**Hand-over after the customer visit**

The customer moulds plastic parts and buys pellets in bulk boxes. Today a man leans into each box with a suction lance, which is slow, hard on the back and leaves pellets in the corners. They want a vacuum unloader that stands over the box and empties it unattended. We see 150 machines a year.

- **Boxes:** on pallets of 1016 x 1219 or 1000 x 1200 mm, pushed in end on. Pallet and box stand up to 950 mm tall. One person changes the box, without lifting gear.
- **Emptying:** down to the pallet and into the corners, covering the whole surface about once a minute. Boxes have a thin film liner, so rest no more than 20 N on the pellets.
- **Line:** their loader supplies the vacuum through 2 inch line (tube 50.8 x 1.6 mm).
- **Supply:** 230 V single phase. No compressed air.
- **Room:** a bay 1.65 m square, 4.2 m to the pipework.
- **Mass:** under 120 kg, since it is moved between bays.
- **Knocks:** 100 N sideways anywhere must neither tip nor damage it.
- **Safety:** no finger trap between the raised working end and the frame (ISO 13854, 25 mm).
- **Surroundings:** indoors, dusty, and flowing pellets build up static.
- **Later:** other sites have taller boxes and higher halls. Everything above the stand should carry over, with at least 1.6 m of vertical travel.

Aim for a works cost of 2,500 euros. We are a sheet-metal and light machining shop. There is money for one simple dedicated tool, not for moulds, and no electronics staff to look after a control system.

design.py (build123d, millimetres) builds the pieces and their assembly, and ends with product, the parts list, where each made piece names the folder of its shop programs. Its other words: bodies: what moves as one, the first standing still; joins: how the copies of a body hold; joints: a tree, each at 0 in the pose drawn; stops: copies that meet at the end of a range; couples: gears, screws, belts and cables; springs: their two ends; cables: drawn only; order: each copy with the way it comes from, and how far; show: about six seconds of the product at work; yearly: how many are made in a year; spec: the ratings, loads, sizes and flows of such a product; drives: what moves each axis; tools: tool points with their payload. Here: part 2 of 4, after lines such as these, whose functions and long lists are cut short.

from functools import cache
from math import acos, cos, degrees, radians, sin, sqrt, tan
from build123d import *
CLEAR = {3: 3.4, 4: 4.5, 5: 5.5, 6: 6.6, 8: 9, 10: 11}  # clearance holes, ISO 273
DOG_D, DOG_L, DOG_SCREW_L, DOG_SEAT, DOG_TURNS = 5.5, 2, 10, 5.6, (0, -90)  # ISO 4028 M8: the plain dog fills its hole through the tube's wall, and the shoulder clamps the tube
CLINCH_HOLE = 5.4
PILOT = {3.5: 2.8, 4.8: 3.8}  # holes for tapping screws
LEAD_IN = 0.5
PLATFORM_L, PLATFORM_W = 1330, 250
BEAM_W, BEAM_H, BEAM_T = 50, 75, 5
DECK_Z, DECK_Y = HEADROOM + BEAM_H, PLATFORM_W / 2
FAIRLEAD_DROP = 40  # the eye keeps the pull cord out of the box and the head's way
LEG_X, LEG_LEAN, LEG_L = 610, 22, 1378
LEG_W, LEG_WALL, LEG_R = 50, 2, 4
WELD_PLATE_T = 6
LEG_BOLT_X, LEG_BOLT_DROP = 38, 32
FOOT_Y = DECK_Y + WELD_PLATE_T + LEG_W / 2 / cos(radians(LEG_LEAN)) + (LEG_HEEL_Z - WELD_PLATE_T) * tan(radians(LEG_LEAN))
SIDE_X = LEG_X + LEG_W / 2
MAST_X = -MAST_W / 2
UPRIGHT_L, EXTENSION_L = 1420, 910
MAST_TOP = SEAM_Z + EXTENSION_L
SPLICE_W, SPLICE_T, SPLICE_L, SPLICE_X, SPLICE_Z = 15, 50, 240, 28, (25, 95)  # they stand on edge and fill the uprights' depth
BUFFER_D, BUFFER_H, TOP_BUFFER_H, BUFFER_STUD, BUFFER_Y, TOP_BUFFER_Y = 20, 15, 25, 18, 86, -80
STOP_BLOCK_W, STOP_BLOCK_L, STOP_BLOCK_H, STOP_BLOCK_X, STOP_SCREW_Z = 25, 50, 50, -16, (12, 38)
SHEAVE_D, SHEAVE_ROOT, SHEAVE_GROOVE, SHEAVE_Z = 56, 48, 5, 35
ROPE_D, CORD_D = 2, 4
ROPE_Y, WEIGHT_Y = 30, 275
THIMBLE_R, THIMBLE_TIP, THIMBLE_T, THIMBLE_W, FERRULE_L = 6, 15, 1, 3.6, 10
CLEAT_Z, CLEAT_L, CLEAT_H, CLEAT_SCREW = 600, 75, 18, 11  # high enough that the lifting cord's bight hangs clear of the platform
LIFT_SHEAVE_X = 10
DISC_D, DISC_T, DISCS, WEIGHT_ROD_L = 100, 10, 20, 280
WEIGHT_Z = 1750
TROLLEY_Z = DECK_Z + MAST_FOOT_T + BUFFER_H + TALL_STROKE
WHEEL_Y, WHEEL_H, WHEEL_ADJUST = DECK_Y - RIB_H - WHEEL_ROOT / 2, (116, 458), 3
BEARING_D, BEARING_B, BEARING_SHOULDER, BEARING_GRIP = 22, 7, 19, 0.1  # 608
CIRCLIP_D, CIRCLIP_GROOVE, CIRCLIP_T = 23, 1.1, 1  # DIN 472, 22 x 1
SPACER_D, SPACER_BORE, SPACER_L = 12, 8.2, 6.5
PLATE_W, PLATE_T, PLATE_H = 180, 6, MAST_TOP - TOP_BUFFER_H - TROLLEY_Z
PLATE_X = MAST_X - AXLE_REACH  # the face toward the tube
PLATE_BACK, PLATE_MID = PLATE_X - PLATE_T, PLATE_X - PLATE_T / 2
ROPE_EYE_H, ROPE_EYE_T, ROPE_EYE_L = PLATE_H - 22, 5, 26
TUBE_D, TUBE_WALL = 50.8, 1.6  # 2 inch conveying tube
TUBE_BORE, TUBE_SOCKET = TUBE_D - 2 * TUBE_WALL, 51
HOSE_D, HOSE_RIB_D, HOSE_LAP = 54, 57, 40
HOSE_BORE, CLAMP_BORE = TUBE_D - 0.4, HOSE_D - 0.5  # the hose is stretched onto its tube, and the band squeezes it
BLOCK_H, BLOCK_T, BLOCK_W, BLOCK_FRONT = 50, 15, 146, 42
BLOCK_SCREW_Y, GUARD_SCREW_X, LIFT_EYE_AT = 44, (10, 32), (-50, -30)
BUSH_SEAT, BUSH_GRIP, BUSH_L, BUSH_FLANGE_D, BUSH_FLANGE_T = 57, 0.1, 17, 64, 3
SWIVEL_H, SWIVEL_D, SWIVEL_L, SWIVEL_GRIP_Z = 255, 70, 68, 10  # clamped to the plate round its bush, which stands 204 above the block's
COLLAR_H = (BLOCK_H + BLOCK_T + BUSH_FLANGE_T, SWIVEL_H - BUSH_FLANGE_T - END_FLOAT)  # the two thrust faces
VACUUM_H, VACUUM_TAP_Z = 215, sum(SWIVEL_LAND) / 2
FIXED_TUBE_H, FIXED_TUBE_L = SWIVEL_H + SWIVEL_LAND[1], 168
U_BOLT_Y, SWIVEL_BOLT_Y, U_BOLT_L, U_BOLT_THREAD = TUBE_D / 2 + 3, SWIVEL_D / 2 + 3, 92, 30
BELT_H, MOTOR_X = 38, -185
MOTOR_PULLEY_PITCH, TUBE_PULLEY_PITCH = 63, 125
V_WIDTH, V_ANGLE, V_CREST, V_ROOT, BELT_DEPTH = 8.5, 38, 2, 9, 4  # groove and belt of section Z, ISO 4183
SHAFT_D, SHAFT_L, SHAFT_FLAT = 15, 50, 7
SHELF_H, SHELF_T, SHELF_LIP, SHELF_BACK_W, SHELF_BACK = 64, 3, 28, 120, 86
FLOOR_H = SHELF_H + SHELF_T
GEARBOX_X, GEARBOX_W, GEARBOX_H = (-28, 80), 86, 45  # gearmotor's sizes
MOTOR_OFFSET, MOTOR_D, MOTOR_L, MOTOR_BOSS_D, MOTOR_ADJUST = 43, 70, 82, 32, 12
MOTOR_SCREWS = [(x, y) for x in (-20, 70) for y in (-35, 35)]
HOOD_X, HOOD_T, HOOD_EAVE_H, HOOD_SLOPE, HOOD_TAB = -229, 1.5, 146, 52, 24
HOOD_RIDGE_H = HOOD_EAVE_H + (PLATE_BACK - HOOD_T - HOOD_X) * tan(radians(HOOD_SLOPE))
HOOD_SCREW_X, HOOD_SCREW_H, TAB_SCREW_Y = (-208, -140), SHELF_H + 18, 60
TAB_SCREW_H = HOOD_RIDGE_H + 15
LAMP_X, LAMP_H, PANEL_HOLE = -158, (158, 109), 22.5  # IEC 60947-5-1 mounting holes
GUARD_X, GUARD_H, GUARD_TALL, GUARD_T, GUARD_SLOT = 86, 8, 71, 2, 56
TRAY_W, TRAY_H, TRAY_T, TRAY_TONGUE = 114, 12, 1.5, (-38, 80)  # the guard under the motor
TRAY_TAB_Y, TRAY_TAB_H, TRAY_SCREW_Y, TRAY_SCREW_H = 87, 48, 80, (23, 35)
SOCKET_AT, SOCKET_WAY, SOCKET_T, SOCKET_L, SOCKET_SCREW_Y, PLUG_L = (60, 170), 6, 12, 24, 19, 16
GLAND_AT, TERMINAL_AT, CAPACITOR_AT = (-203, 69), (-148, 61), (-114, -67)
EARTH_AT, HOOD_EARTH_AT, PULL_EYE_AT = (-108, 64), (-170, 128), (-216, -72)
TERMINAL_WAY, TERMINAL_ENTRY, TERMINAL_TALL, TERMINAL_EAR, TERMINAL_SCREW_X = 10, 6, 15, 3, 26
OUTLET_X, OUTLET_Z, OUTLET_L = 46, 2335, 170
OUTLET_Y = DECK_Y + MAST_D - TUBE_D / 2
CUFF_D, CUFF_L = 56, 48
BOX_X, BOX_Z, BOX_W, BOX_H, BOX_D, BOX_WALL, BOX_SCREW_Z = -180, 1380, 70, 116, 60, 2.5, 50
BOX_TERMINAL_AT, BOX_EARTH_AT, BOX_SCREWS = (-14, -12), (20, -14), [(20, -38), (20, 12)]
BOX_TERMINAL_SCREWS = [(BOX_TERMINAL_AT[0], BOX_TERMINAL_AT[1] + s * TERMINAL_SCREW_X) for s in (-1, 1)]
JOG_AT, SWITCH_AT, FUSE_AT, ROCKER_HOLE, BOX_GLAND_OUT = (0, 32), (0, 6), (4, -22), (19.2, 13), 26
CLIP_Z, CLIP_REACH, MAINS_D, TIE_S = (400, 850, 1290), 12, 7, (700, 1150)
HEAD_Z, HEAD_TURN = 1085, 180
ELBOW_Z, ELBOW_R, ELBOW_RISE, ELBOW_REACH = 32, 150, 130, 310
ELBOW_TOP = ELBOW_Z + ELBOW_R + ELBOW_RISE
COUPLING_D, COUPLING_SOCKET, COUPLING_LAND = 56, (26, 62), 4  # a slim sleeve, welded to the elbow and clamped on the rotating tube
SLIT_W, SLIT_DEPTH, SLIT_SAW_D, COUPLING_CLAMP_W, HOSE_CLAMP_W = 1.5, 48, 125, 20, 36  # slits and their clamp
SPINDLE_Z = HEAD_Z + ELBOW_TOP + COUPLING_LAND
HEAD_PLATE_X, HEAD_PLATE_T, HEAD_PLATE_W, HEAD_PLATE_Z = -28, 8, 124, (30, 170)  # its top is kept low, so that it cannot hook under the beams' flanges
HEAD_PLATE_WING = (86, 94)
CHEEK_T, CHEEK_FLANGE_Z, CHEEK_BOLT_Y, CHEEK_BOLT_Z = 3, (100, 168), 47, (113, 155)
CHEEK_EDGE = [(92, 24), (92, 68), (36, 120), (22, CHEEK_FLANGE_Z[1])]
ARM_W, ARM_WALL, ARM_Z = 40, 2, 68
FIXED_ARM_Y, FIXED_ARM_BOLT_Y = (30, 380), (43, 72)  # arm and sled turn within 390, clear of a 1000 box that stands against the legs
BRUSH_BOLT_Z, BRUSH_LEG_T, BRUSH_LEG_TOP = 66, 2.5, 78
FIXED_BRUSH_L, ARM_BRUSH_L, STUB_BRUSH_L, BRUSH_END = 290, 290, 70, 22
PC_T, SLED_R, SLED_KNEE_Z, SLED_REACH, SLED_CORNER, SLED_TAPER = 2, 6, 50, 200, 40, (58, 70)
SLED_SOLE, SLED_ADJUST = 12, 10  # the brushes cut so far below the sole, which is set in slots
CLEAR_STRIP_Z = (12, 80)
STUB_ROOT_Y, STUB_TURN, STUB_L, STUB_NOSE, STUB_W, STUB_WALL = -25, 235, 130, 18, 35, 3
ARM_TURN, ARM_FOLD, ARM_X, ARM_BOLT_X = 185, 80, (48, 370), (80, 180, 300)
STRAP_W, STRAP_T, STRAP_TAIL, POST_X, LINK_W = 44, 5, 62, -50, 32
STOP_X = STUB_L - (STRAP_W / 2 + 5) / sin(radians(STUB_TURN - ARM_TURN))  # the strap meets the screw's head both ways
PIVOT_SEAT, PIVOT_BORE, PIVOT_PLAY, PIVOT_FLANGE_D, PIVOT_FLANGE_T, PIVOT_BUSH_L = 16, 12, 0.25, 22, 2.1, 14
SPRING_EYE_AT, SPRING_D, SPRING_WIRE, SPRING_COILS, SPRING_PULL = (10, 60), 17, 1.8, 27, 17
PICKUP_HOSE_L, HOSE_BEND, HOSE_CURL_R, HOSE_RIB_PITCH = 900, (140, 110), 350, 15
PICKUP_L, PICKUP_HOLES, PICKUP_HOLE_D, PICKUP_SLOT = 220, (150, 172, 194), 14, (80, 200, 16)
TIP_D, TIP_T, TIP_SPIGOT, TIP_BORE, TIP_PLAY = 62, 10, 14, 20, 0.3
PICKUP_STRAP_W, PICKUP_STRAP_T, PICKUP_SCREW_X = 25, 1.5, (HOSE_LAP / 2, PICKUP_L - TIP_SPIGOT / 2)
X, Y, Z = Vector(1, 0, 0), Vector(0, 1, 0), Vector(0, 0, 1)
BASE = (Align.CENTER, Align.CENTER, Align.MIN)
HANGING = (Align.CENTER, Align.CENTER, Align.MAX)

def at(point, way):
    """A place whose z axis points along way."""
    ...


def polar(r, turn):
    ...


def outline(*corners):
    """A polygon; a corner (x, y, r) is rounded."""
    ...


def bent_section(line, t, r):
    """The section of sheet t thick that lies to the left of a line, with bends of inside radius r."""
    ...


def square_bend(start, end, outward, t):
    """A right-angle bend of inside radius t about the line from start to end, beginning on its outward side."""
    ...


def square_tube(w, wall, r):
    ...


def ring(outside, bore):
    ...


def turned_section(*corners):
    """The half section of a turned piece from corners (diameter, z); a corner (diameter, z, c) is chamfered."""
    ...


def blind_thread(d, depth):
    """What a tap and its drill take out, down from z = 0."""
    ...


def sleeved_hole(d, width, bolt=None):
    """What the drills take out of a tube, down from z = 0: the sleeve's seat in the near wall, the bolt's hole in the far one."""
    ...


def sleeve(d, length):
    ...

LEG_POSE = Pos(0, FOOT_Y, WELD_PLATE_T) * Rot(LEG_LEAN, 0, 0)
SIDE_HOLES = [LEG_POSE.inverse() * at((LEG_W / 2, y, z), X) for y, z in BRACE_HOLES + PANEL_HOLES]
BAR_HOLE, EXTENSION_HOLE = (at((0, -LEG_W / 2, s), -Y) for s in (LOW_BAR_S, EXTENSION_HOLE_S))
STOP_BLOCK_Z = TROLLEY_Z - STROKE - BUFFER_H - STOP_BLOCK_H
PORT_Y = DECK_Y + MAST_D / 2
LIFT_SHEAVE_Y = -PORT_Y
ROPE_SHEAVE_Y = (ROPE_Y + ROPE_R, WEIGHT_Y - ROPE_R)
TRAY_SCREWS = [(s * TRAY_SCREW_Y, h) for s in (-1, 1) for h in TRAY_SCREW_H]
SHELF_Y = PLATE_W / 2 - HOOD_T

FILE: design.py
def make_hood():
    t, half = HOOD_T, PLATE_W / 2
    along, out = Vector(cos(radians(HOOD_SLOPE)), 0, sin(radians(HOOD_SLOPE))), Vector(-sin(radians(HOOD_SLOPE)), 0, cos(radians(HOOD_SLOPE)))
    eave, ridge = Vector(HOOD_X, 0, HOOD_EAVE_H), Vector(PLATE_BACK - t, 0, HOOD_RIDGE_H)
    low, high = eave + along * 2 * t - out * 2 * t, ridge - along * 4 * t - out * 2 * t  # ends of the side bends
    with BuildPart() as hood:
        extrude(Plane.XZ * bent_section([(ridge.X, ridge.Z + HOOD_TAB), (ridge.X, ridge.Z), (eave.X, eave.Z), (HOOD_X, SHELF_H)], t, t), half - 2 * t, both=True)
        add(square_bend(high + Y * (half - 2 * t), low + Y * (half - 2 * t), out, t))
        add(square_bend(low - Y * (half - 2 * t), high - Y * (half - 2 * t), out, t))
        back = PLATE_BACK - 0.5
        side = outline((low.X, low.Z), (high.X, high.Z), (back, high.Z - 2), (back, SHELF_H, 1), (HOOD_X, SHELF_H, 1), (HOOD_X, low.Z - 6))
        extrude(Plane.XZ.offset(half - t) * side, t)
        extrude(Plane.XZ.offset(-half) * side, t)
        with Locations(*[at((x, 0, HOOD_SCREW_H), Y) for x in HOOD_SCREW_X], *[at((PLATE_BACK, s * TAB_SCREW_Y, TAB_SCREW_H), X) for s in (-1, 1)]):
            Hole(CLEAR[4] / 2)
        with Locations(*[at((LAMP_X, -half, h), -Y) for h in LAMP_H]):
            Hole(PANEL_HOLE / 2, t)
        with Locations(at((HOOD_EARTH_AT[0], half, HOOD_EARTH_AT[1]), Y)):
            Hole(CLEAR[4] / 2, t)
    return hood.part


def make_belt_guard():
    t, half, back = GUARD_T, BLOCK_W / 2 + GUARD_T, PLATE_X + 1
    with BuildPart() as guard:
        extrude(Plane.YZ.offset(back) * bent_section([(-half, GUARD_TALL), (-half, 0), (half, 0), (half, GUARD_TALL)], t, t), GUARD_X - 3 * t - back)
        extrude(Plane.XZ * bent_section([(0, 0), (GUARD_X, 0), (GUARD_X, GUARD_TALL)], t, t), half - 3 * t, both=True)
        for y in (-half, half - t):  # the sides close the corners
            with Locations((GUARD_X - 3 * t, y, 3 * t)):
                Box(3 * t, t, GUARD_TALL - 3 * t, align=Align.MIN)
        with Locations((GUARD_X - t, 0, 3 * t)):
            Box(t, BLOCK_W - 1, GUARD_TALL - 3 * t, align=(Align.MIN, Align.CENTER, Align.MIN))
        with BuildSketch():  # it slides on past the tube
            SlotCenterPoint((back / 2, 0), (0, 0), GUARD_SLOT)
        extrude(amount=t, mode=Mode.SUBTRACT)
        with Locations(*[at((x, 0, BLOCK_H + BLOCK_T / 2 - GUARD_H), Y) for x in GUARD_SCREW_X]):
            Hole(CLEAR[5] / 2)
    return guard.part


def make_pulley_guard():
    """A tray that closes the motor's pulley and the belt from below. Its tabs lie on the plate, and its tongue covers the belt guard's slot."""
    t, half, tall, (tongue_x, tongue_w) = TRAY_T, TRAY_W / 2, SHELF_H - TRAY_H - 0.5, TRAY_TONGUE
    front, back, foot = HOOD_X + 1, PLATE_BACK - 4 * t, 3 * t
    with BuildPart() as guard:
        extrude(Plane.YZ.offset(front + foot) * bent_section([(-half, tall), (-half, 0), (half, 0), (half, tall)], t, t), back - front - foot)
        extrude(Plane.XZ * bent_section([(front, tall), (front, 0), (back, 0)], t, t), half - foot, both=True)
        extrude(outline((back, -tongue_w / 2), (tongue_x, -tongue_w / 2, 6), (tongue_x, tongue_w / 2, 6), (back, tongue_w / 2)), t)
        with Locations((front, 0, foot)):  # end and sides close the corners
            Box(t, TRAY_W - 2 * t - 1, tall - foot, align=(Align.MIN, Align.CENTER, Align.MIN))
            with GridLocations(0, TRAY_W - t, 1, 2):
                Box(foot, t, tall - foot, align=(Align.MIN, Align.CENTER, Align.MIN))
        tab = bent_section([(back, half - t), (PLATE_BACK, half - t), (PLATE_BACK, TRAY_TAB_Y)], t, t)
        for section in (tab, mirror(tab, Plane.XZ, mode=Mode.PRIVATE)):
            extrude(Plane.XY.offset(foot) * section, TRAY_TAB_H - TRAY_H - foot, Z)
        with Locations(*[at((PLATE_BACK, y, h - TRAY_H), X) for y, h in TRAY_SCREWS]):
            Hole(CLEAR[4] / 2, t)
    return guard.part


# ================================================================ head
def coupling_sleeve():
    land = COUPLING_LAND / 2
    low, high = -land - COUPLING_SOCKET[0], land + COUPLING_SOCKET[1]
    with BuildPart() as sleeve:
        revolve(turned_section((TUBE_SOCKET, low, LEAD_IN), (COUPLING_D, low, LEAD_IN), (COUPLING_D, high, LEAD_IN), (TUBE_SOCKET, high, LEAD_IN), (TUBE_SOCKET, land), (TUBE_BORE, land), (TUBE_BORE, -land), (TUBE_SOCKET, -land)))
    return sleeve.part


COUPLING_TOP = COUPLING_LAND / 2 + COUPLING_SOCKET[1]
SLIT_SAW_Z = COUPLING_TOP - SLIT_DEPTH + SLIT_SAW_D / 2


def make_coupling():
    """Four slits let its clamp draw the upper socket onto the tube, where it holds about 60 N m and 2 kN. The tube covers the slits."""
    with BuildPart() as coupling:
        add(coupling_sleeve())
        with Locations(*[at((0, 0, SLIT_SAW_Z), axis) for axis in (X, Y)]):
            Cylinder(SLIT_SAW_D / 2, SLIT_W, mode=Mode.SUBTRACT)
    return coupling.part


def make_elbow():
    with BuildPart() as elbow:
        with BuildLine(Plane.XZ) as centre:
            FilletPolyline((0, ELBOW_TOP), (0, ELBOW_Z), (ELBOW_REACH, ELBOW_Z), radius=ELBOW_R)
        sweep(Plane.XY.offset(ELBOW_TOP) * ring(TUBE_D, TUBE_BORE), centre.line)
    return elbow.part


def make_left_cheek():
    t, y, (low, high) = CHEEK_T, TUBE_D / 2, CHEEK_FLANGE_Z
    root = HEAD_PLATE_X + 2 * t
    with BuildPart() as cheek:
        extrude(Plane.XY.offset(low) * bent_section([(HEAD_PLATE_X, HEAD_PLATE_W / 2), (HEAD_PLATE_X, y), (0, y)], t, t), high - low)
        extrude(Plane.XZ.offset(-y - t) * outline((root + t, CHEEK_EDGE[0][1], 4), *[(*c, 6) for c in CHEEK_EDGE], (root + t, high)), t)
        with Locations(*[at((HEAD_PLATE_X, CHEEK_BOLT_Y, z), X) for z in CHEEK_BOLT_Z]):
            Hole(CLEAR[6] / 2, t)
    return cheek.part


def make_right_cheek():
    with BuildPart() as cheek:
        add(mirror(make_left_cheek(), Plane.XZ, mode=Mode.PRIVATE))
        with Locations(at((SPRING_EYE_AT[0], 0, SPRING_EYE_AT[1]), Y)):
            Hole(CLEAR[6] / 2)
    return cheek.part


def make_head_plate():
    half, (low, high), (wing_y, wing_z) = HEAD_PLATE_W / 2, HEAD_PLATE_Z, HEAD_PLATE_WING
    with BuildPart() as plate:
        extrude(outline((-half, low, 3), (wing_y, low, 3), (wing_y, wing_z, 3), (half, wing_z, 3), (half, high, 3), (-half, high, 3)), HEAD_PLATE_T)
        with Locations(*[(s * CHEEK_BOLT_Y, z) for s in (-1, 1) for z in CHEEK_BOLT_Z], *[(y, ARM_Z) for y in FIXED_ARM_BOLT_Y]):
            Hole(CLEAR[6] / 2)
    return plate.part


def brush_holes(length):
    """Where a brush is screwed on, from its middle."""
    reach = length / 2 - BRUSH_END
    return (-reach, 0, reach) if length > 200 else (-reach, reach)


FIXED_BRUSH_Y, ARM_BRUSH_X, STUB_BRUSH_X = FIXED_ARM_Y[1] - FIXED_BRUSH_L / 2, ARM_X[1] - ARM_BRUSH_L / 2, STUB_BRUSH_L / 2
FIXED_ARM_HOLES = [at((ARM_W / 2, y, 0), X) for y in FIXED_ARM_BOLT_Y]
ARM_HOLES = [at((x, 0, -ARM_W / 2), -Z) for x in ARM_BOLT_X]
SLED_HOLES = [at((-ARM_W / 2, FIXED_BRUSH_Y + y, BRUSH_BOLT_Z - ARM_Z), -X) for y in brush_holes(FIXED_BRUSH_L)]
STRIP_HOLES = [at((ARM_BRUSH_X + x, ARM_W / 2, BRUSH_BOLT_Z - ARM_Z), Y) for x in brush_holes(ARM_BRUSH_L)]
STOP_HOLE = at((STOP_X, 0, -STUB_W / 2), -Z)


def make_arm_sleeve():
    return sleeve(6, ARM_W - ARM_WALL)


def make_stub_sleeve():
    return sleeve(6, STUB_W - STUB_WALL)


def make_fixed_arm():
    with BuildPart() as arm:
        extrude(Plane.XZ.offset(-FIXED_ARM_Y[1]) * square_tube(ARM_W, ARM_WALL, ARM_WALL), FIXED_ARM_Y[1] - FIXED_ARM_Y[0])
        with Locations(*FIXED_ARM_HOLES):
            add(sleeved_hole(6, ARM_W), mode=Mode.SUBTRACT)
        with Locations(*SLED_HOLES):
            add(sleeved_hole(6, ARM_W, bolt=5), mode=Mode.SUBTRACT)
    return arm.part


def make_sled():
    """Trails the fixed arm, flattens the heap and keeps the head on the surface."""
    half, (taper_x, taper_y) = FIXED_BRUSH_L / 2, SLED_TAPER
    with BuildPart() as sled:
        extrude(Plane.XZ * bent_section([(0, CLEAR_STRIP_Z[1]), (0, SLED_KNEE_Z), (SLED_KNEE_Z - SLED_SOLE, SLED_SOLE), (SLED_REACH, SLED_SOLE)], PC_T, SLED_R), half, both=True)
        extrude(outline((0, -half), (SLED_REACH, -half, SLED_CORNER / 2), (SLED_REACH, half - taper_y, SLED_CORNER), (taper_x, half, SLED_CORNER), (0, half)), CLEAR_STRIP_Z[1], mode=Mode.INTERSECT)
        with BuildSketch(Plane.YZ):
            with Locations(*[(y, BRUSH_BOLT_Z) for y in brush_holes(FIXED_BRUSH_L)]):
                SlotCenterToCenter(SLED_ADJUST, CLEAR[5], rotation=90)
        extrude(amount=PC_T, mode=Mode.SUBTRACT)
    return sled.part


def make_stub():
    with BuildPart() as stub:
        extrude(Plane.YZ.offset(-STUB_W) * square_tube(STUB_W, STUB_WALL, STUB_WALL), STUB_W + STUB_L + STUB_NOSE)
        split(bisect_by=Plane((0, 0, 0), z_dir=polar(1, 180 - STUB_TURN)))
        with Locations((STUB_L, 0)):
            Hole(PIVOT_SEAT / 2)
        with Locations(STOP_HOLE):
            add(sleeved_hole(6, STUB_W), mode=Mode.SUBTRACT)
        with Locations(*[at((STUB_BRUSH_X + x, -STUB_W / 2, BRUSH_BOLT_Z - ARM_Z), -Y) for x in brush_holes(STUB_BRUSH_L)]):
            Hole(PILOT[4.8] / 2, 2 * STUB_WALL)
    return stub.part


def make_pivot_bush():
    outside, top = PIVOT_SEAT + BUSH_GRIP, PIVOT_FLANGE_T
    with BuildPart() as bush:
        revolve(turned_section((PIVOT_BORE, -PIVOT_BUSH_L), (outside, -PIVOT_BUSH_L, LEAD_IN), (outside, 0), (PIVOT_FLANGE_D, 0), (PIVOT_FLANGE_D, top, 0.3), (PIVOT_BORE, top, LEAD_IN)))
    return bush.part


def make_pivot_sleeve():
    d = PIVOT_BORE - PIVOT_PLAY
    with BuildPart() as sleeve:
        revolve(turned_section((SPACER_BORE, 0), (d, 0, 0.3), (d, ARM_W, 0.3), (SPACER_BORE, ARM_W)))
    return sleeve.part


def make_brush_arm():
    with BuildPart() as arm:
        extrude(Plane.YZ.offset(ARM_X[0]) * square_tube(ARM_W, ARM_WALL, ARM_WALL), ARM_X[1] - ARM_X[0])
        with Locations(*ARM_HOLES):
            add(sleeved_hole(6, ARM_W), mode=Mode.SUBTRACT)
        with Locations(*STRIP_HOLES):
            add(sleeved_hole(6, ARM_W, bolt=5), mode=Mode.SUBTRACT)
    return arm.part


def make_arm_strap():
    half = STRAP_W / 2
    with BuildPart() as strap:
        extrude(outline((-STRAP_TAIL, -half, 10), (ARM_X[1], -half, 6), (ARM_X[1], half, 6), (-STRAP_TAIL, half, 10)), STRAP_T)
        Hole(SPACER_BORE / 2)
        with Locations(*[(x, 0) for x in (POST_X, *ARM_BOLT_X)]):
            Hole(CLEAR[6] / 2)
    return strap.part


def make_arm_link():
    with BuildPart() as link:
        with BuildSketch():
            SlotCenterPoint((ARM_BOLT_X[0] / 2, 0), (0, 0), LINK_W)
        extrude(amount=STRAP_T)
        Hole(SPACER_BORE / 2)
        with Locations((ARM_BOLT_X[0], 0)):
            Hole(CLEAR[6] / 2)
    return link.part


def make_clear_strip():
    with BuildPart() as strip:
        with BuildSketch():
            with Locations((0, sum(CLEAR_STRIP_Z) / 2)):
                RectangleRounded(ARM_BRUSH_L, CLEAR_STRIP_Z[1] - CLEAR_STRIP_Z[0], 6)
            with Locations(*[(x, BRUSH_BOLT_Z) for x in brush_holes(ARM_BRUSH_L)]):
                Circle(CLEAR[5] / 2, mode=Mode.SUBTRACT)
        extrude(amount=PC_T)
    return strip.part


def make_pickup_tube():
    """Along x from its hose end; the slot looks down."""
    start, end, width = PICKUP_SLOT
    with BuildPart() as tube:
        extrude(Plane.YZ * ring(TUBE_D, TUBE_BORE), PICKUP_L)
        with Locations(*[at((x, 0, 0), Y) for x in PICKUP_HOLES]):
            Hole(PICKUP_HOLE_D / 2)
        with Locations((PICKUP_SCREW_X[1], 0, TUBE_D / 2)):
            Hole(CLEAR[4] / 2, 2 * TUBE_WALL)
        with Locations((PICKUP_SCREW_X[0], 0, TUBE_D / 2)):
            Hole(PILOT[3.5] / 2, 2 * TUBE_WALL)
        with BuildSketch():
            with Locations(((start + end) / 2, 0)):
                SlotOverall(end - start, width)
        extrude(amount=-TUBE_D, mode=Mode.SUBTRACT)
    return tube.part


def make_pickup_strap():
    """Lies along the pickup's back, and ties it to the hose."""
    near, far = PICKUP_SCREW_X
    with BuildPart() as strap:
        extrude(outline((0, -PICKUP_STRAP_W / 2, 3), (PICKUP_L - 0.5, -PICKUP_STRAP_W / 2, 6), (PICKUP_L - 0.5, PICKUP_STRAP_W / 2, 6), (0, PICKUP_STRAP_W / 2, 3)), PICKUP_STRAP_T)
        with Locations((near, 0), (far, 0)):
            Hole(CLEAR[4] / 2)
    return strap.part


def make_end_fitting():
    """Its smooth rim runs along the box's liner."""
    spigot = TUBE_BORE - TIP_PLAY
    with BuildPart() as tip:
        revolve(turned_section((TIP_BORE, -TIP_SPIGOT, LEAD_IN), (spigot, -TIP_SPIGOT, 1), (spigot, 0), (TIP_D, 0, 2), (TIP_D, TIP_T, 4), (TIP_BORE, TIP_T, 3)))
        with Locations(at((-spigot / 2, 0, -TIP_SPIGOT / 2), -X)):
            Hole(4 / 2, spigot / 2)
    return tip.part


# ================================================================ frames of the moving bodies
TROLLEY = Pos(0, 0, TROLLEY_Z)
HEAD = Pos(0, 0, HEAD_Z) * Rot(0, 0, HEAD_TURN)
STUB = HEAD * Pos(HEAD_PLATE_X - HEAD_PLATE_T, STUB_ROOT_Y, 0) * Rot(0, 0, STUB_TURN)
ARM = STUB * Pos(STUB_L, 0, 0) * Rot(0, 0, ARM_TURN - STUB_TURN)
WEIGHT = Pos(PLATE_MID, WEIGHT_Y, WEIGHT_Z)
BOX = Plane((BOX_X, DECK_Y, BOX_Z), x_dir=-X, z_dir=Y).location
LID = BOX * Pos(0, 0, BOX_D)
FLIP = Rot(180, 0, 0)
ACROSS = Plane.YZ.location  # a flat piece that stands across the platform
FACING = Plane.XZ.location  # a flat piece that faces the front


def point(frame, *xyz):
    return (frame * Pos(*xyz)).position


def way(frame, *xyz):
    return point(frame, *xyz) - frame.position


EYES = {"DIN 580 M6": (6, 13, 17, 16, 6, 17), "DIN 580 M8": (8, 13, 20, 20, 8, 18), "M8 long shank": (8, 20, 16, 30, 8, 58)}  # thread, length, collar, eye, wire, height to the eye
SPRING_EYE = HEAD * Plane((SPRING_EYE_AT[0], -TUBE_D / 2 - CHEEK_T, SPRING_EYE_AT[1]), x_dir=Z, z_dir=-Y).location
SPRING_POST = point(ARM, POST_X, 0, SPRING_EYE_AT[1])
SPRING_HOOK = point(SPRING_EYE, 0, 0, EYES["DIN 580 M6"][5] + sum(EYES["DIN 580 M6"][3:5]) / 2)
SPRING_WAY = (SPRING_POST - SPRING_HOOK).normalized()
SPRING_FROM, SPRING_TO = SPRING_HOOK + SPRING_WAY * 3.7, SPRING_POST - SPRING_WAY * 3.7
SPRING_L = round((SPRING_TO - SPRING_FROM).length, 1)


def make_arm_spring():
    with BuildPart() as spring:
        extrude(ring(SPRING_D, SPRING_D - 2 * SPRING_WIRE), SPRING_L)
    return spring.part


# ================================================================ bought parts, by their outsides
HEXAGON = {3: (5.5, 2, 2.4, 4), 4: (7, 2.8, 3.2, 5), 5: (8, 3.5, 4.7, 6.2), 6: (10, 4, 5.2, 7), 8: (13, 5.3, 6.8, 9.2), 10: (16, 6.4, 8.4, 11.4)}  # flats, head, nut, locknut
CAP_HEAD = {3: (5.5, 2.5), 4: (7, 3), 5: (8.5, 4), 6: (10, 5), 8: (13, 6)}  # diameter, key
BUTTON_HEAD = {4: (7.6, 2.2, 2.5), 5: (9.5, 2.75, 3), 6: (10.5, 3.3, 4), 8: (14, 4.4, 5)}  # diameter, height, key
WASHER = {4: (4.3, 9, 0.8), 5: (5.3, 10, 1), 6: (6.4, 12, 1.6), 8: (8.4, 16, 1.6), 10: (10.5, 20, 2)}
WASHERS = {"ISO7089": WASHER, "DIN9021": {5: (5.3, 15, 1.2)}}


def hexagon(flats):
    with BuildSketch() as shape:
        RegularPolygon(flats / 2, 6, major_radius=False)
    return shape.sketch


@cache
def make_fastener(designation):
    norm, size = designation.split()
    d, length = (*map(float, size.lstrip("M").split("x")), 0)[:2]
    with BuildPart() as part:
        if norm == "TAPPING":
            revolve(turned_section((0, -length), (0.2 * d, -length), (d, 0.8 * d - length), (d, 0), (1.9 * d, 0), (1.9 * d, 0.48 * d), (1.28 * d, 0.83 * d), (0, 0.83 * d)))
        elif norm == "ISO4028":
            revolve(turned_section((0, -length), (DOG_D, -length), (DOG_D, DOG_L - length), (d, DOG_L - length), (d, 0), (0, 0)))
        elif length:
            Cylinder(d / 2, length, align=HANGING)
        if norm == "ISO4017":
            extrude(hexagon(HEXAGON[d][0]), HEXAGON[d][1])
        elif norm == "ISO4762":
            Cylinder(CAP_HEAD[d][0] / 2, d, align=BASE)
            extrude(Plane.XY.offset(d) * hexagon(CAP_HEAD[d][1]), -0.55 * d, mode=Mode.SUBTRACT)
        elif norm == "ISO7380":
            head, high, key = BUTTON_HEAD[d]
            revolve(turned_section((0, 0), (head, 0), (head, 0.15 * high), (0.9 * head, 0.4 * high), (0.45 * head, high), (0, high)))
            extrude(Plane.XY.offset(high) * hexagon(key), -0.6 * high, mode=Mode.SUBTRACT)
        elif norm in ("ISO4026", "ISO4028"):
            extrude(hexagon(d / 2), -0.6 * d, mode=Mode.SUBTRACT)
        elif norm in ("ISO4032", "ISO10511"):
            extrude(hexagon(HEXAGON[d][0]), HEXAGON[d][2])
            if norm == "ISO10511":
                Cylinder(0.45 * HEXAGON[d][0], HEXAGON[d][3], align=BASE)
            Hole(d / 2)
        elif norm in WASHERS:
            bore, outside, t = WASHERS[norm][d]
            extrude(ring(outside, bore), t)
        elif norm == "CLINCH":
            revolve(turned_section((d, -0.9), (CLINCH_HOLE, -0.9), (CLINCH_HOLE, 0), (7.9, 0), (7.9, 2), (d, 2)))
    return part.part


def make_bearing_ring(outside, bore):
    with BuildPart() as race:
        extrude(ring(outside, bore), BEARING_B)
    return race.part


def make_circlip():
    r = CIRCLIP_D / 2
    with BuildPart() as clip:
        with BuildSketch():
            add(ring(CIRCLIP_D, CIRCLIP_D - 4.6))
            with PolarLocations(r - 2.3, 2, -30, 120):
                Circle(2)
                Circle(1, mode=Mode.SUBTRACT)
            Polygon((0, 0), *[tuple(polar(2 * r, a))[:2] for a in (-16, 16)], align=None, mode=Mode.SUBTRACT)
        extrude(amount=CIRCLIP_T)
    return clip.part


def make_o_ring():
    with BuildPart() as seal:
        Torus((50 + 3) / 2, 3 / 2)
    return seal.part


def make_eye_bolt(kind):
    d, length, collar, eye, wire, height = EYES[kind]
    with BuildPart() as bolt:
        Cylinder(d / 2, length, align=HANGING)
        Cylinder(collar / 2, 5, align=BASE)
        Cylinder(wire / 2 - 0.5, height - (eye + wire) / 2, align=BASE)
        with Locations(Pos(0, 0, height + 0.5) * Rot(90, 0, 0)):
            Torus((eye + wire) / 2, wire / 2)
    return bolt.part


EYE_NUT_Z, EYE_NUT_BORE, EYE_NUT_WIRE = 26, 20, 8


def make_eye_nut():
    with BuildPart() as nut:
        Cylinder(10, 13, align=BASE)
        with Locations(Pos(0, 0, EYE_NUT_Z) * Rot(90, 0, 0)):
            Torus((EYE_NUT_BORE + EYE_NUT_WIRE) / 2, EYE_NUT_WIRE / 2)
        Cylinder(4, 10, align=BASE, mode=Mode.SUBTRACT)
    return nut.part


def make_rope_eye():
    """Swaged onto the rope, which leaves along y."""
    with BuildPart() as terminal:
        extrude(ring(14, 6.2), ROPE_EYE_T)
        with Locations(at((0, 5, ROPE_EYE_T / 2), Y)):
            Cylinder(ROPE_EYE_T / 2 - 0.2, ROPE_EYE_L - 5, align=BASE)
    return terminal.part


def make_rope_ferrule():
    """Holds both parts of the rope's loop side by side."""
    with BuildPart() as ferrule:
        with BuildSketch():
            SlotCenterToCenter(ROPE_D, 2 * ROPE_D + 0.6, rotation=90)
            SlotCenterToCenter(ROPE_D, ROPE_D, rotation=90, mode=Mode.SUBTRACT)
        extrude(amount=FERRULE_L)
    return ferrule.part


def teardrop(grow):
    """The thimble's eye, widened all round."""
    r, lean = THIMBLE_R + grow, 90 - degrees(acos(THIMBLE_R / THIMBLE_TIP))
    side, tip = polar(r, lean), THIMBLE_TIP * r / THIMBLE_R
    with BuildSketch() as shape:
        Circle(r)
        Polygon((side.X, side.Y), (0, tip), (-side.X, side.Y), align=None)
        with Locations((0, THIMBLE_TIP + THIMBLE_T)):
            Rectangle(2 * r, tip, align=(Align.CENTER, Align.MIN), mode=Mode.SUBTRACT)
    return shape.sketch


def make_rope_thimble():
    with BuildPart() as thimble:
        extrude(Plane.YZ * teardrop(THIMBLE_T + ROPE_D), THIMBLE_W / 2, both=True)
        extrude(Plane.YZ * teardrop(THIMBLE_T + 2 * ROPE_D), ROPE_D / 2 + 0.2, both=True, mode=Mode.SUBTRACT)
        extrude(Plane.YZ * teardrop(THIMBLE_T), THIMBLE_W / 2, both=True)
        extrude(Plane.YZ * teardrop(0), THIMBLE_W, both=True, mode=Mode.SUBTRACT)
    return thimble.part


def make_cleat():
    """Two legs on z = 0 and a horn along x; the cord's end is tied between the legs."""
    with BuildPart() as cleat:
        with GridLocations(2 * CLEAT_SCREW, 0, 2, 1):
            Cylinder(5, CLEAT_H - 1, align=BASE)
        with BuildSketch(Plane.XY.offset(CLEAT_H)):
            SlotOverall(CLEAT_L, 11)
        extrude(amount=-6)
        fillet(cleat.faces().sort_by(Axis.Z)[-1].edges(), 2)
        with GridLocations(2 * CLEAT_SCREW, 0, 2, 1):
            Hole(2)
    return cleat.part


def make_buffer(height):
    with BuildPart() as buffer:
        revolve(turned_section((0, -BUFFER_STUD), (6, -BUFFER_STUD), (6, 0), (BUFFER_D, 0), (BUFFER_D, height, 1), (0, height)))
    return buffer.part


def make_u_bolt(half):
    with BuildPart() as bolt:
        with BuildLine() as centre:
            Line((-U_BOLT_L, -half), (0, -half))
            ThreePointArc((0, -half), (half, 0), (0, half))
            Line((0, half), (-U_BOLT_L, half))
        with BuildSketch(Plane((-U_BOLT_L, -half, 0), z_dir=X)):
            Circle(6 / 2)
        sweep(path=centre.line)
    return bolt.part


MOTOR_LEADS = [(MOTOR_OFFSET + x, MOTOR_D / 2 + 6, GEARBOX_H + 58) for x in (-9, -3, 3, 9)]  # auxiliary, main, common, earth


def make_gearmotor():
    """Parallel-shaft gearbox on z = 0, the motor above it, leads in a small box on its side."""
    with BuildPart() as unit:
        with BuildSketch():
            with Locations((sum(GEARBOX_X) / 2, 0)):
                RectangleRounded(GEARBOX_X[1] - GEARBOX_X[0], GEARBOX_W, 8)
        extrude(amount=GEARBOX_H)
        Cylinder(MOTOR_BOSS_D / 2, SHELF_T, align=HANGING)
        with Locations((MOTOR_OFFSET, 0, GEARBOX_H)):
            Cylinder(MOTOR_D / 2, MOTOR_L, align=BASE)
        fillet(unit.edges().sort_by(Axis.Z)[-1], 8)
        with Locations((MOTOR_OFFSET, MOTOR_D / 2 - 1, MOTOR_LEADS[0][2])):
            Box(28, 14, 16)
        Hole(SHAFT_D / 2 + 0.05, GEARBOX_H - 10)
        with Locations(*[at((x, y, 0), -Z) for x, y in MOTOR_SCREWS]):
            add(blind_thread(5, 14), mode=Mode.SUBTRACT)
    return unit.part


def make_gearmotor_shaft():
    with BuildPart() as shaft:
        revolve(turned_section((0, -SHAFT_L), (SHAFT_D - 0.02, -SHAFT_L, LEAD_IN), (SHAFT_D - 0.02, GEARBOX_H - 11), (0, GEARBOX_H - 11)))
        with Locations((-SHAFT_FLAT, 0, -SHAFT_L)):
            Box(SHAFT_D, SHAFT_D, 25, align=(Align.MAX, Align.CENTER, Align.MIN), mode=Mode.SUBTRACT)
    return shaft.part


def make_v_belt():
    half = lambda out: V_WIDTH / 2 + out * tan(radians(V_ANGLE / 2))
    big, small = TUBE_PULLEY_PITCH / 2, MOTOR_PULLEY_PITCH / 2
    wrap = degrees(acos((big - small) / MOTOR_X))
    a, b = polar(big, wrap), X * MOTOR_X + polar(small, wrap)
    with BuildPart() as belt:
        with BuildLine() as pitch:
            ThreePointArc((big, 0), polar(big, wrap / 2), a)
            Line(a, b)
            ThreePointArc(b, (MOTOR_X - small, 0), (b.X, -b.Y))
            Line((b.X, -b.Y), (a.X, -a.Y))
            ThreePointArc((a.X, -a.Y), polar(big, -wrap / 2), (big, 0))
        sweep(Plane.XZ * outline(*[(big + out, s * half(out)) for out, s in ((-BELT_DEPTH, -1), (V_CREST, -1), (V_CREST, 1), (-BELT_DEPTH, 1))]), pitch.line)
    return belt.part


def make_hose_cuff():
    with BuildPart() as cuff:
        revolve(turned_section((HOSE_BORE, 0), (HOSE_D, 0), (HOSE_D, HOSE_LAP - 12), (CUFF_D, HOSE_LAP - 10), (CUFF_D, CUFF_L), (HOSE_BORE, CUFF_L)))
    return cuff.part


def make_hose_clamp():
    with BuildPart() as clamp:
        extrude(ring(CLAMP_BORE + 1.6, CLAMP_BORE), 6, both=True)
        with Locations((CLAMP_BORE / 2 + 0.6, 0, 0)):
            Box(8, 18, 12, align=(Align.MIN, Align.CENTER, Align.CENTER))
        extrude(Plane((HOSE_D / 2 + 4.6, 9, 0), z_dir=Y) * hexagon(7), 6)
    return clamp.part


def make_band_clamp(bore, width):
    """A band with two lugs, and the bolt that draws them together."""
    r = bore / 2
    with BuildPart() as clamp:
        extrude(ring(bore + 1.6, bore), width / 2, both=True)
        with Locations((r + 4, 0, 0)), GridLocations(0, 20, 1, 2):
            Cylinder(5.5, width)
        with Locations(at((r + 5, 0, 0), Y)):
            Cylinder(3, 40)
        extrude(Plane((r + 5, 15, 0), z_dir=Y) * hexagon(10), 6)
    return clamp.part


HOSE_STRAIGHT = HOSE_LAP + 5
HOSE_CURL = degrees((PICKUP_HOSE_L - 2 * HOSE_STRAIGHT - HOSE_BEND[0] * radians(HOSE_BEND[1])) / HOSE_CURL_R)


def along_hose(s):
    """The place s along the pickup hose from its elbow end, x along the hose. It trails clockwise."""
    place = Pos(0, 0, 0)
    for r, length in ((0, HOSE_STRAIGHT), (HOSE_BEND[0], HOSE_BEND[0] * radians(HOSE_BEND[1])), (HOSE_CURL_R, HOSE_CURL_R * radians(HOSE_CURL)), (0, PICKUP_L)):
        run = max(min(s, length), 0)
        place *= Pos(0, -r, 0) * Rot(0, 0, -degrees(run / r)) * Pos(0, r, 0) if r else Pos(run, 0, 0)
        s -= length
    return place


def make_pickup_hose():
    with BuildPart() as hose:
        with BuildLine() as centre:
            start = Line((0, 0), (HOSE_STRAIGHT, 0))
            bend = JernArc(start @ 1, start % 1, HOSE_BEND[0], -HOSE_BEND[1])
            curl = JernArc(bend @ 1, bend % 1, HOSE_CURL_R, -HOSE_CURL)
            Line(curl @ 1, curl @ 1 + (curl % 1) * HOSE_STRAIGHT)
        sweep(Plane.YZ * ring(HOSE_D, HOSE_BORE), centre.line)
        rib = extrude(Plane.YZ * ring(HOSE_RIB_D, HOSE_D - 1), 1.5, both=True, mode=Mode.PRIVATE)
        with Locations(*[along_hose(s) for s in range(HOSE_STRAIGHT + 8, PICKUP_HOSE_L - HOSE_STRAIGHT, HOSE_RIB_PITCH)]):
            add(rib)
        with Locations(along_hose(PICKUP_HOSE_L - HOSE_LAP / 2) * Pos(0, 0, HOSE_D / 2)):
            Hole(CLEAR[3] / 2 + 0.1, HOSE_D / 4)
    return hose.part


def make_brush(length):
    """A strip brush along x in an h-shaped holder, whose leg lies on y = 0."""
    neck = ARM_Z - ARM_W / 2
    with BuildPart() as brush:
        extrude(Plane.YZ * outline((0, BRUSH_LEG_TOP), (0, neck - 12), (1.5, neck - 12), (-1, 0), (9, 0), (6.5, neck - 12), (8, neck - 12), (8, neck), (BRUSH_LEG_T, neck), (BRUSH_LEG_T, BRUSH_LEG_TOP)), length / 2, both=True)
        with GridLocations(10, 0, int(length / 10) - 1, 1):  # tufts
            Box(1, 30, neck - 16, align=BASE, mode=Mode.SUBTRACT)
        with Locations(*[at((x, 0, BRUSH_BOLT_Z), Y) for x in brush_holes(length)]):
            Hole(CLEAR[5] / 2)
    return brush.part


def make_tube_plug():
    inside = ARM_W - 2 * ARM_WALL
    with BuildPart() as plug:
        with BuildSketch():
            RectangleRounded(ARM_W, ARM_W, ARM_WALL)
        extrude(amount=3)
        Box(inside, inside, 11, align=HANGING)
        Box(inside - 4, inside - 4, 11, align=HANGING, mode=Mode.SUBTRACT)
    return plug.part


def terminal_entry(pole, entry):
    return ((pole - 1.5) * TERMINAL_WAY, (entry - 2) * TERMINAL_ENTRY, TERMINAL_TALL)


def make_terminal_strip():
    """Four poles, each with five push-in entries on top."""
    with BuildPart() as strip:
        Box(4 * TERMINAL_WAY + 2, 5 * TERMINAL_ENTRY + 2, TERMINAL_TALL, align=BASE)
        with BuildSketch():
            SlotCenterToCenter(2 * TERMINAL_SCREW_X, 9)
        extrude(amount=TERMINAL_EAR)
        with Locations(*[terminal_entry(pole, entry) for pole in range(4) for entry in range(5)]):
            Hole(1.3, 1)
        with GridLocations(2 * TERMINAL_SCREW_X, 0, 2, 1):
            Hole(CLEAR[3] / 2)
    return strip.part


def socket_way(pole, z):
    return ((pole - 1.5) * SOCKET_WAY, SOCKET_T / 2, z)


def plug_nose():
    """One corner is cut off, so that it goes in one way only."""
    half = 2 * SOCKET_WAY
    return outline((-half, 2), (half, 2), (half, SOCKET_T - 5), (half - 3, SOCKET_T - 2), (-half, SOCKET_T - 2))


def make_hood_socket():
    """Its back lies on y = 0; the plug comes down along z."""
    with BuildPart() as socket:
        Box(4 * SOCKET_WAY + 4, SOCKET_T, SOCKET_L, align=(Align.CENTER, Align.MIN, Align.MIN))
        with BuildSketch(Plane.XZ):
            with Locations((0, SOCKET_L / 2)):
                SlotCenterToCenter(2 * SOCKET_SCREW_Y, 9)
                with GridLocations(2 * SOCKET_SCREW_Y, 0, 2, 1):
                    Circle(CLEAR[3] / 2, mode=Mode.SUBTRACT)
        extrude(amount=-TERMINAL_EAR)
        extrude(Plane.XY.offset(SOCKET_L) * plug_nose(), -SOCKET_L / 2, mode=Mode.SUBTRACT)
    return socket.part


def make_hood_plug():
    with BuildPart() as plug:
        with Locations((0, SOCKET_T / 2, 0)):
            Box(4 * SOCKET_WAY + 4, SOCKET_T - 2, PLUG_L, align=BASE)
        extrude(plug_nose(), -SOCKET_L / 2)
    return plug.part


def make_gland():
    with BuildPart() as gland:
        revolve(turned_section((0, -8), (16, -8), (16, 0), (15.2, 0), (15.2, 5.5), (21.2, 5.5), (21.2, 19), (15.2, 25), (0, 25)))
        extrude(hexagon(19), 3.5)
        Hole(MAINS_D / 2)
    return gland.part


def make_panel_nut(d, flats, t):
    with BuildPart() as nut:
        extrude(hexagon(flats), t)
        Hole(d / 2)
    return nut.part


LAMP_DEPTH = 24


def make_pilot_lamp():
    """A 22 mm lamp, its bezel on z = 0 and its tabs behind."""
    with BuildPart() as pilot:
        revolve(turned_section((0, -LAMP_DEPTH + 6), (22, -LAMP_DEPTH + 6), (22, 0), (30, 0), (30, 4, 1), (24, 4), (24, 11, 2), (0, 11)))
        with Locations((0, 0, -LAMP_DEPTH)), GridLocations(6, 0, 2, 1):
            Box(0.8, 4.8, 6, align=BASE)
    return pilot.part


CAPACITOR_L = 50


def make_capacitor():
    with BuildPart() as can:
        revolve(turned_section((0, -14), (8, -14), (8, 0), (25, 0), (25, CAPACITOR_L, 1), (0, CAPACITOR_L)))
        with Locations((0, 0, CAPACITOR_L)), GridLocations(10, 0, 2, 1):
            Box(0.8, 4.8, 7, align=BASE)
    return can.part


def make_vacuum_switch():
    """Diaphragm housing on z = 0, its threaded port and barb toward -z, two tabs toward +y."""
    with BuildPart() as switch:
        revolve(turned_section((2, -20), (4, -20), (4, -14), (10, -14), (10, 0), (34, 0), (34, 22, 2), (0, 22), (0, 4), (2, 4)))
        with Locations((0, 18, 12)), GridLocations(10, 0, 2, 1):
            Box(0.8, 10, 4.8)
    return switch.part


def make_filter_nipple():
    with BuildPart() as nipple:
        revolve(turned_section((0, -8), (5, -8), (5, 0), (4, 0), (4, 11), (0, 11)))
        extrude(hexagon(8), 5)
        Hole(1)
    return nipple.part

def make_switch_box():
    inside = BOX_D - 2 * BOX_WALL
    with BuildPart() as box:
        with BuildSketch():
            RectangleRounded(BOX_W, BOX_H, 6)
        extrude(amount=BOX_D - BOX_WALL)
        with BuildSketch(Plane.XY.offset(BOX_WALL)):
            RectangleRounded(BOX_W - 2 * BOX_WALL, BOX_H - 2 * BOX_WALL, 6 - BOX_WALL)
            with GridLocations(BOX_W - 14, 2 * BOX_SCREW_Z + 2, 2, 2):
                Rectangle(10, 10, mode=Mode.SUBTRACT)
        extrude(amount=inside, mode=Mode.SUBTRACT)
        with Locations(*[(x, y, BOX_D - BOX_WALL) for x, y in LID_SCREWS]):
            add(blind_thread(4, 12), mode=Mode.SUBTRACT)
        with Locations(*BOX_SCREWS):
            Hole(CLEAR[4] / 2, BOX_WALL)
        with Locations(BOX_EARTH_AT):
            Hole(9, BOX_WALL)
        with Locations(*BOX_TERMINAL_SCREWS):
            Hole(CLEAR[3] / 2, BOX_WALL)
        with Locations(at((0, 0, BOX_GLAND_OUT), Y)):
            Hole(16.2 / 2)
    return box.part


LID_SCREWS = [(x * (BOX_W / 2 - 7), y * (BOX_SCREW_Z + 1)) for x in (-1, 1) for y in (-1, 1)]


def make_switch_box_lid():
    with BuildPart() as lid:
        with BuildSketch():
            RectangleRounded(BOX_W, BOX_H, 6)
            with Locations(*LID_SCREWS):
                Circle(CLEAR[4] / 2, mode=Mode.SUBTRACT)
            with Locations(JOG_AT, FUSE_AT):
                Circle(12.2 / 2, mode=Mode.SUBTRACT)
            with Locations(SWITCH_AT):
                Rectangle(*ROCKER_HOLE, mode=Mode.SUBTRACT)
        extrude(amount=-BOX_WALL)
    return lid.part


LID_PART_DEPTH = 22


def lid_part(d, knob):
    """A panel part with a collar on z = 0, an M12 barrel and two tabs behind it."""
    with BuildPart() as part:
        revolve(turned_section((0, 5 - LID_PART_DEPTH), (12, 5 - LID_PART_DEPTH), (12, 0), (16, 0), (16, 3), (d, 3), (d, knob, 1), (0, knob)))
        with Locations((0, 0, -LID_PART_DEPTH)), GridLocations(6, 0, 2, 1):
            Box(0.8, 4.8, 5, align=BASE)
    return part.part


ROCKER_DEPTH = 17


def make_main_switch():
    """A rocker with its bezel on z = 0, two snap wings and four tabs."""
    w, h = (size - 0.2 for size in ROCKER_HOLE)
    with BuildPart() as switch:
        Box(w, h, ROCKER_DEPTH - 6, align=HANGING)
        Box(w + 2, h + 2.2, 2, align=BASE)
        extrude(Plane.XZ * outline((-8, 2), (8, 2), (8, 5), (0, 3.5), (-8, 3)), 5, both=True)
        extrude(Plane.XZ * outline((-w / 2, -8), (w / 2, -8), (w / 2 + 0.5, -BOX_WALL), (-w / 2 - 0.5, -BOX_WALL)), 3, both=True)
        with Locations((0, 0, -ROCKER_DEPTH)), GridLocations(7, 7, 2, 2):
            Box(0.8, 4.8, 6, align=BASE)
    return switch.part


def make_jog_button():
    return lid_part(10, 7)


def make_fuse_holder():
    return lid_part(13, 11)


def make_cord_clip():
    """A P-clip: its foot on z = 0, the cord along y."""
    r = MAINS_D / 2
    with BuildPart() as clip:
        with BuildSketch(Plane.XZ):
            with Locations((CLIP_REACH, r + 1.2)):
                Circle(r + 1.2)
            with Locations((-6, 0)):
                Rectangle(CLIP_REACH + 6, 2.4, align=Align.MIN)
            with Locations((CLIP_REACH, r + 1.2)):
                Circle(r, mode=Mode.SUBTRACT)
        extrude(amount=6, both=True)
        Hole(CLEAR[4] / 2)
    return clip.part


LUG_REACH, LUG_T, SERRATED_T = 6.5, 0.8, 0.5


def make_serrated_washer():
    with BuildPart() as washer:
        extrude(ring(8, 4.3), SERRATED_T)
    return washer.part


def make_earth_lug():
    with BuildPart() as lug:
        extrude(ring(8, 4.3), LUG_T)
        with Locations((3, 0, 0)):
            Box(LUG_REACH - 2, 3.6, LUG_T, align=(Align.MIN, Align.CENTER, Align.MIN))
    return lug.part


TIED_CORD_Y = (LEG_W + MAINS_D) / 2


def make_cable_tie():
    """Round a leg and the cord on its outer side."""
    half, peak = LEG_W / 2, LEG_W / 2 + MAINS_D + 0.5
    with BuildPart() as tie:
        inside = outline((-half, -half, LEG_R), (half, -half, LEG_R), (half, half + 0.2, 3), (0, peak, MAINS_D / 2), (-half, half + 0.2, 3))
        extrude(offset(inside, 1, mode=Mode.PRIVATE) - inside, 2.4, both=True)
        with Locations((0, -half - 0.5, 0)):
            Box(7, 5, 7, align=(Align.CENTER, Align.MAX, Align.CENTER))
    return tie.part


def make_plug():
    """CEE 7/7, lying along x with its pins toward +x."""
    with BuildPart() as plug:
        revolve(Plane.XY * outline((0, 0), (0, 6), (22, 8), (30, 18), (56, 18), (56, 0)), Axis.X)
        with Locations(*[at((56, y, 0), X) for y in (-9.5, 9.5)]):
            Cylinder(2.4, 19, align=BASE)
    return plug.part


# ================================================================ places
FRONT_AND_REAR = (Rot(0, 0, 0), Rot(0, 0, 180))
LEG_FRAMES = [Pos(s * LEG_X, 0, 0) * turn for turn in FRONT_AND_REAR[::-1] for s in (-1, 1)]  # front left, front right, rear left, rear right
LEGS = [frame * LEG_POSE for frame in LEG_FRAMES]
SIDES = [turn * Pos(SIDE_X, 0, 0) for turn in FRONT_AND_REAR]  # right, left
UPRIGHTS = [Pos(MAST_X, 0, DECK_Z) * turn * Pos(0, -DECK_Y, 0) for turn in FRONT_AND_REAR]
SEAMS = [upright_place * Pos(0, 0, UPRIGHT_L) for upright_place in UPRIGHTS]
RAIL = Pos(0, 0, MAST_TOP)
WHEELS = [TROLLEY * at((MAST_X, s * WHEEL_Y, h), X) for s in (-1, 1) for h in WHEEL_H]
SHEAVES = [*[RAIL * at((PLATE_MID, y, SHEAVE_Z), X) for y in ROPE_SHEAVE_Y], RAIL * at((LIFT_SHEAVE_X, LIFT_SHEAVE_Y, SHEAVE_Z), -X)]
STOP_BLOCKS = [Pos(MAST_X + STOP_BLOCK_X, 0, STOP_BLOCK_Z) * turn * Pos(0, -DECK_Y, 0) for turn in FRONT_AND_REAR]
BUFFERS = [*[block * Pos(0, DECK_Y - BUFFER_Y, STOP_BLOCK_H) for block in STOP_BLOCKS], RAIL * Pos(PLATE_MID, TOP_BUFFER_Y, 0) * FLIP]
MOTOR = TROLLEY * Pos(MOTOR_X, 0, FLOOR_H)
SWIVEL = TROLLEY * Pos(0, 0, SWIVEL_H)
COLLARS = [TROLLEY * Pos(0, 0, COLLAR_H[0]), TROLLEY * Pos(0, 0, COLLAR_H[1]) * Rot(0, 0, sum(DOG_TURNS)) * FLIP]
COUPLING = Pos(0, 0, SPINDLE_Z - COUPLING_LAND / 2)
HOSE = HEAD * Pos(ELBOW_REACH - HOSE_LAP, 0, ELBOW_Z)
PICKUP = HOSE * along_hose(PICKUP_HOSE_L - HOSE_LAP)
CUFFS = [TROLLEY * Pos(0, 0, FIXED_TUBE_H + FIXED_TUBE_L - HOSE_LAP), Pos(OUTLET_X, OUTLET_Y, OUTLET_Z + OUTLET_L - HOSE_LAP)]
FIXED_ARM = HEAD * Pos(HEAD_PLATE_X + ARM_W / 2, 0, 0)
PILOTS = [TROLLEY * Plane((LAMP_X, -PLATE_W / 2, h), x_dir=X, z_dir=-Y).location for h in LAMP_H]
HOOD_TERMINAL = TROLLEY * Pos(*TERMINAL_AT, FLOOR_H)
BOX_TERMINAL = BOX * Pos(*BOX_TERMINAL_AT, BOX_WALL) * Rot(0, 0, 90)
CAPACITOR = TROLLEY * Pos(*CAPACITOR_AT, FLOOR_H)
VACUUM_SWITCH = TROLLEY * Plane((PLATE_BACK, 0, VACUUM_H), x_dir=Z, z_dir=-X).location
NIPPLE = SWIVEL * at((0, SWIVEL_D / 2, VACUUM_TAP_Z), Y)
SOCKET = TROLLEY * Pos(PLATE_BACK, *SOCKET_AT) * Rot(0, 0, 90)
GLANDS = [TROLLEY * Pos(*GLAND_AT, SHELF_H) * FLIP, *[BOX * at((0, s * BOX_H / 2, BOX_GLAND_OUT), s * Y) for s in (1, -1)]]
LID_PARTS = [LID * Pos(*JOG_AT), LID * Pos(*FUSE_AT)]
EARTH_STUDS = [TROLLEY * Pos(*EARTH_AT, FLOOR_H), BOX * Pos(*BOX_EARTH_AT), TROLLEY * Plane((HOOD_EARTH_AT[0], SHELF_Y, HOOD_EARTH_AT[1]), x_dir=-Z, z_dir=-Y).location]
LUGS = [stud * Pos(0, 0, SERRATED_T) for stud in EARTH_STUDS]
CLIPS = [UPRIGHTS[1] * Plane((SPLICE_X + CLIP_REACH, 0, z), x_dir=X, z_dir=Y).location for z in CLIP_Z]
LIFT_EYE = TROLLEY * Pos(*LIFT_EYE_AT, BLOCK_H + BLOCK_T)
PULL_EYE = TROLLEY * Pos(*PULL_EYE_AT, SHELF_H) * FLIP
ROPE_EYE = TROLLEY * Plane((PLATE_BACK, ROPE_Y, ROPE_EYE_H), x_dir=-Y, z_dir=-X).location
TIE_OFF_EYE = Pos(MAST_X, -PORT_Y, DECK_Z) * FLIP
CLEAT = Plane((0, -PORT_Y, DECK_Z + CLEAT_Z), x_dir=Z, z_dir=X).location
FAIRLEAD = Plane((BEAM_T - PLATFORM_L / 2, 0, DECK_Z - FAIRLEAD_DROP), x_dir=Y, z_dir=X).location
THIMBLE = WEIGHT * Pos(0, 0, EYE_NUT_Z + sqrt(EYE_NUT_BORE ** 2 - THIMBLE_W ** 2) / 2 + THIMBLE_R)  # it hangs in the eye nut's ring
FERRULE = THIMBLE * Pos(0, 0, THIMBLE_TIP + 8)
PLUG = Pos(-LEG_X - 75, FOOT_Y + 150, 18) * Rot(0, 0, 90)
LEG_SLEEVES = [*[leg * hole for leg in LEGS for hole in (*SIDE_HOLES, BAR_HOLE)], LEGS[1] * EXTENSION_HOLE]
ARM_SLEEVES = [*[FIXED_ARM * Pos(0, 0, ARM_Z) * hole for hole in FIXED_ARM_HOLES + SLED_HOLES], *[ARM * Pos(0, 0, ARM_Z) * hole for hole in ARM_HOLES + STRIP_HOLES]]
STACK_H = (DISCS + 1) * DISC_T
STACK = WEIGHT * Pos(0, 0, 20 - WEIGHT_ROD_L)

FASTENERS = {}  # name: designation, body, places. Nuts are self-locking; screws in tapped holes go in with threadlocker


def screws(name, designation, body, places):
    FASTENERS[name] = (designation, body, list(places))


def bolts(name, designation, body, places, grip, washer="ISO7089"):
    """Bolts through the given thickness, each with a locknut and its washer."""
    places, d = list(places), int(designation.split("M")[1].split("x")[0])
    far = [place * Pos(0, 0, -grip) * FLIP for place in places]
    screws(f"{name} bolt", designation, body, places)
    nuts(name, d, body, far, washer)


def nuts(name, d, body, places, washer="ISO7089"):
    if washer:
        screws(f"{name} washer", f"{washer} M{d}", body, places)
    screws(f"{name} nut", f"ISO10511 M{d}", body, [place * Pos(0, 0, WASHERS[washer][d][2] if washer else 0) for place in places])


bolts("Leg", "ISO4017 M10x25", "stand", [frame * at((x, DECK_Y + WELD_PLATE_T, DECK_Z - LEG_BOLT_DROP), Y) for frame in LEG_FRAMES for x in (-LEG_BOLT_X, LEG_BOLT_X)], WELD_PLATE_T + BEAM_T, washer=False)
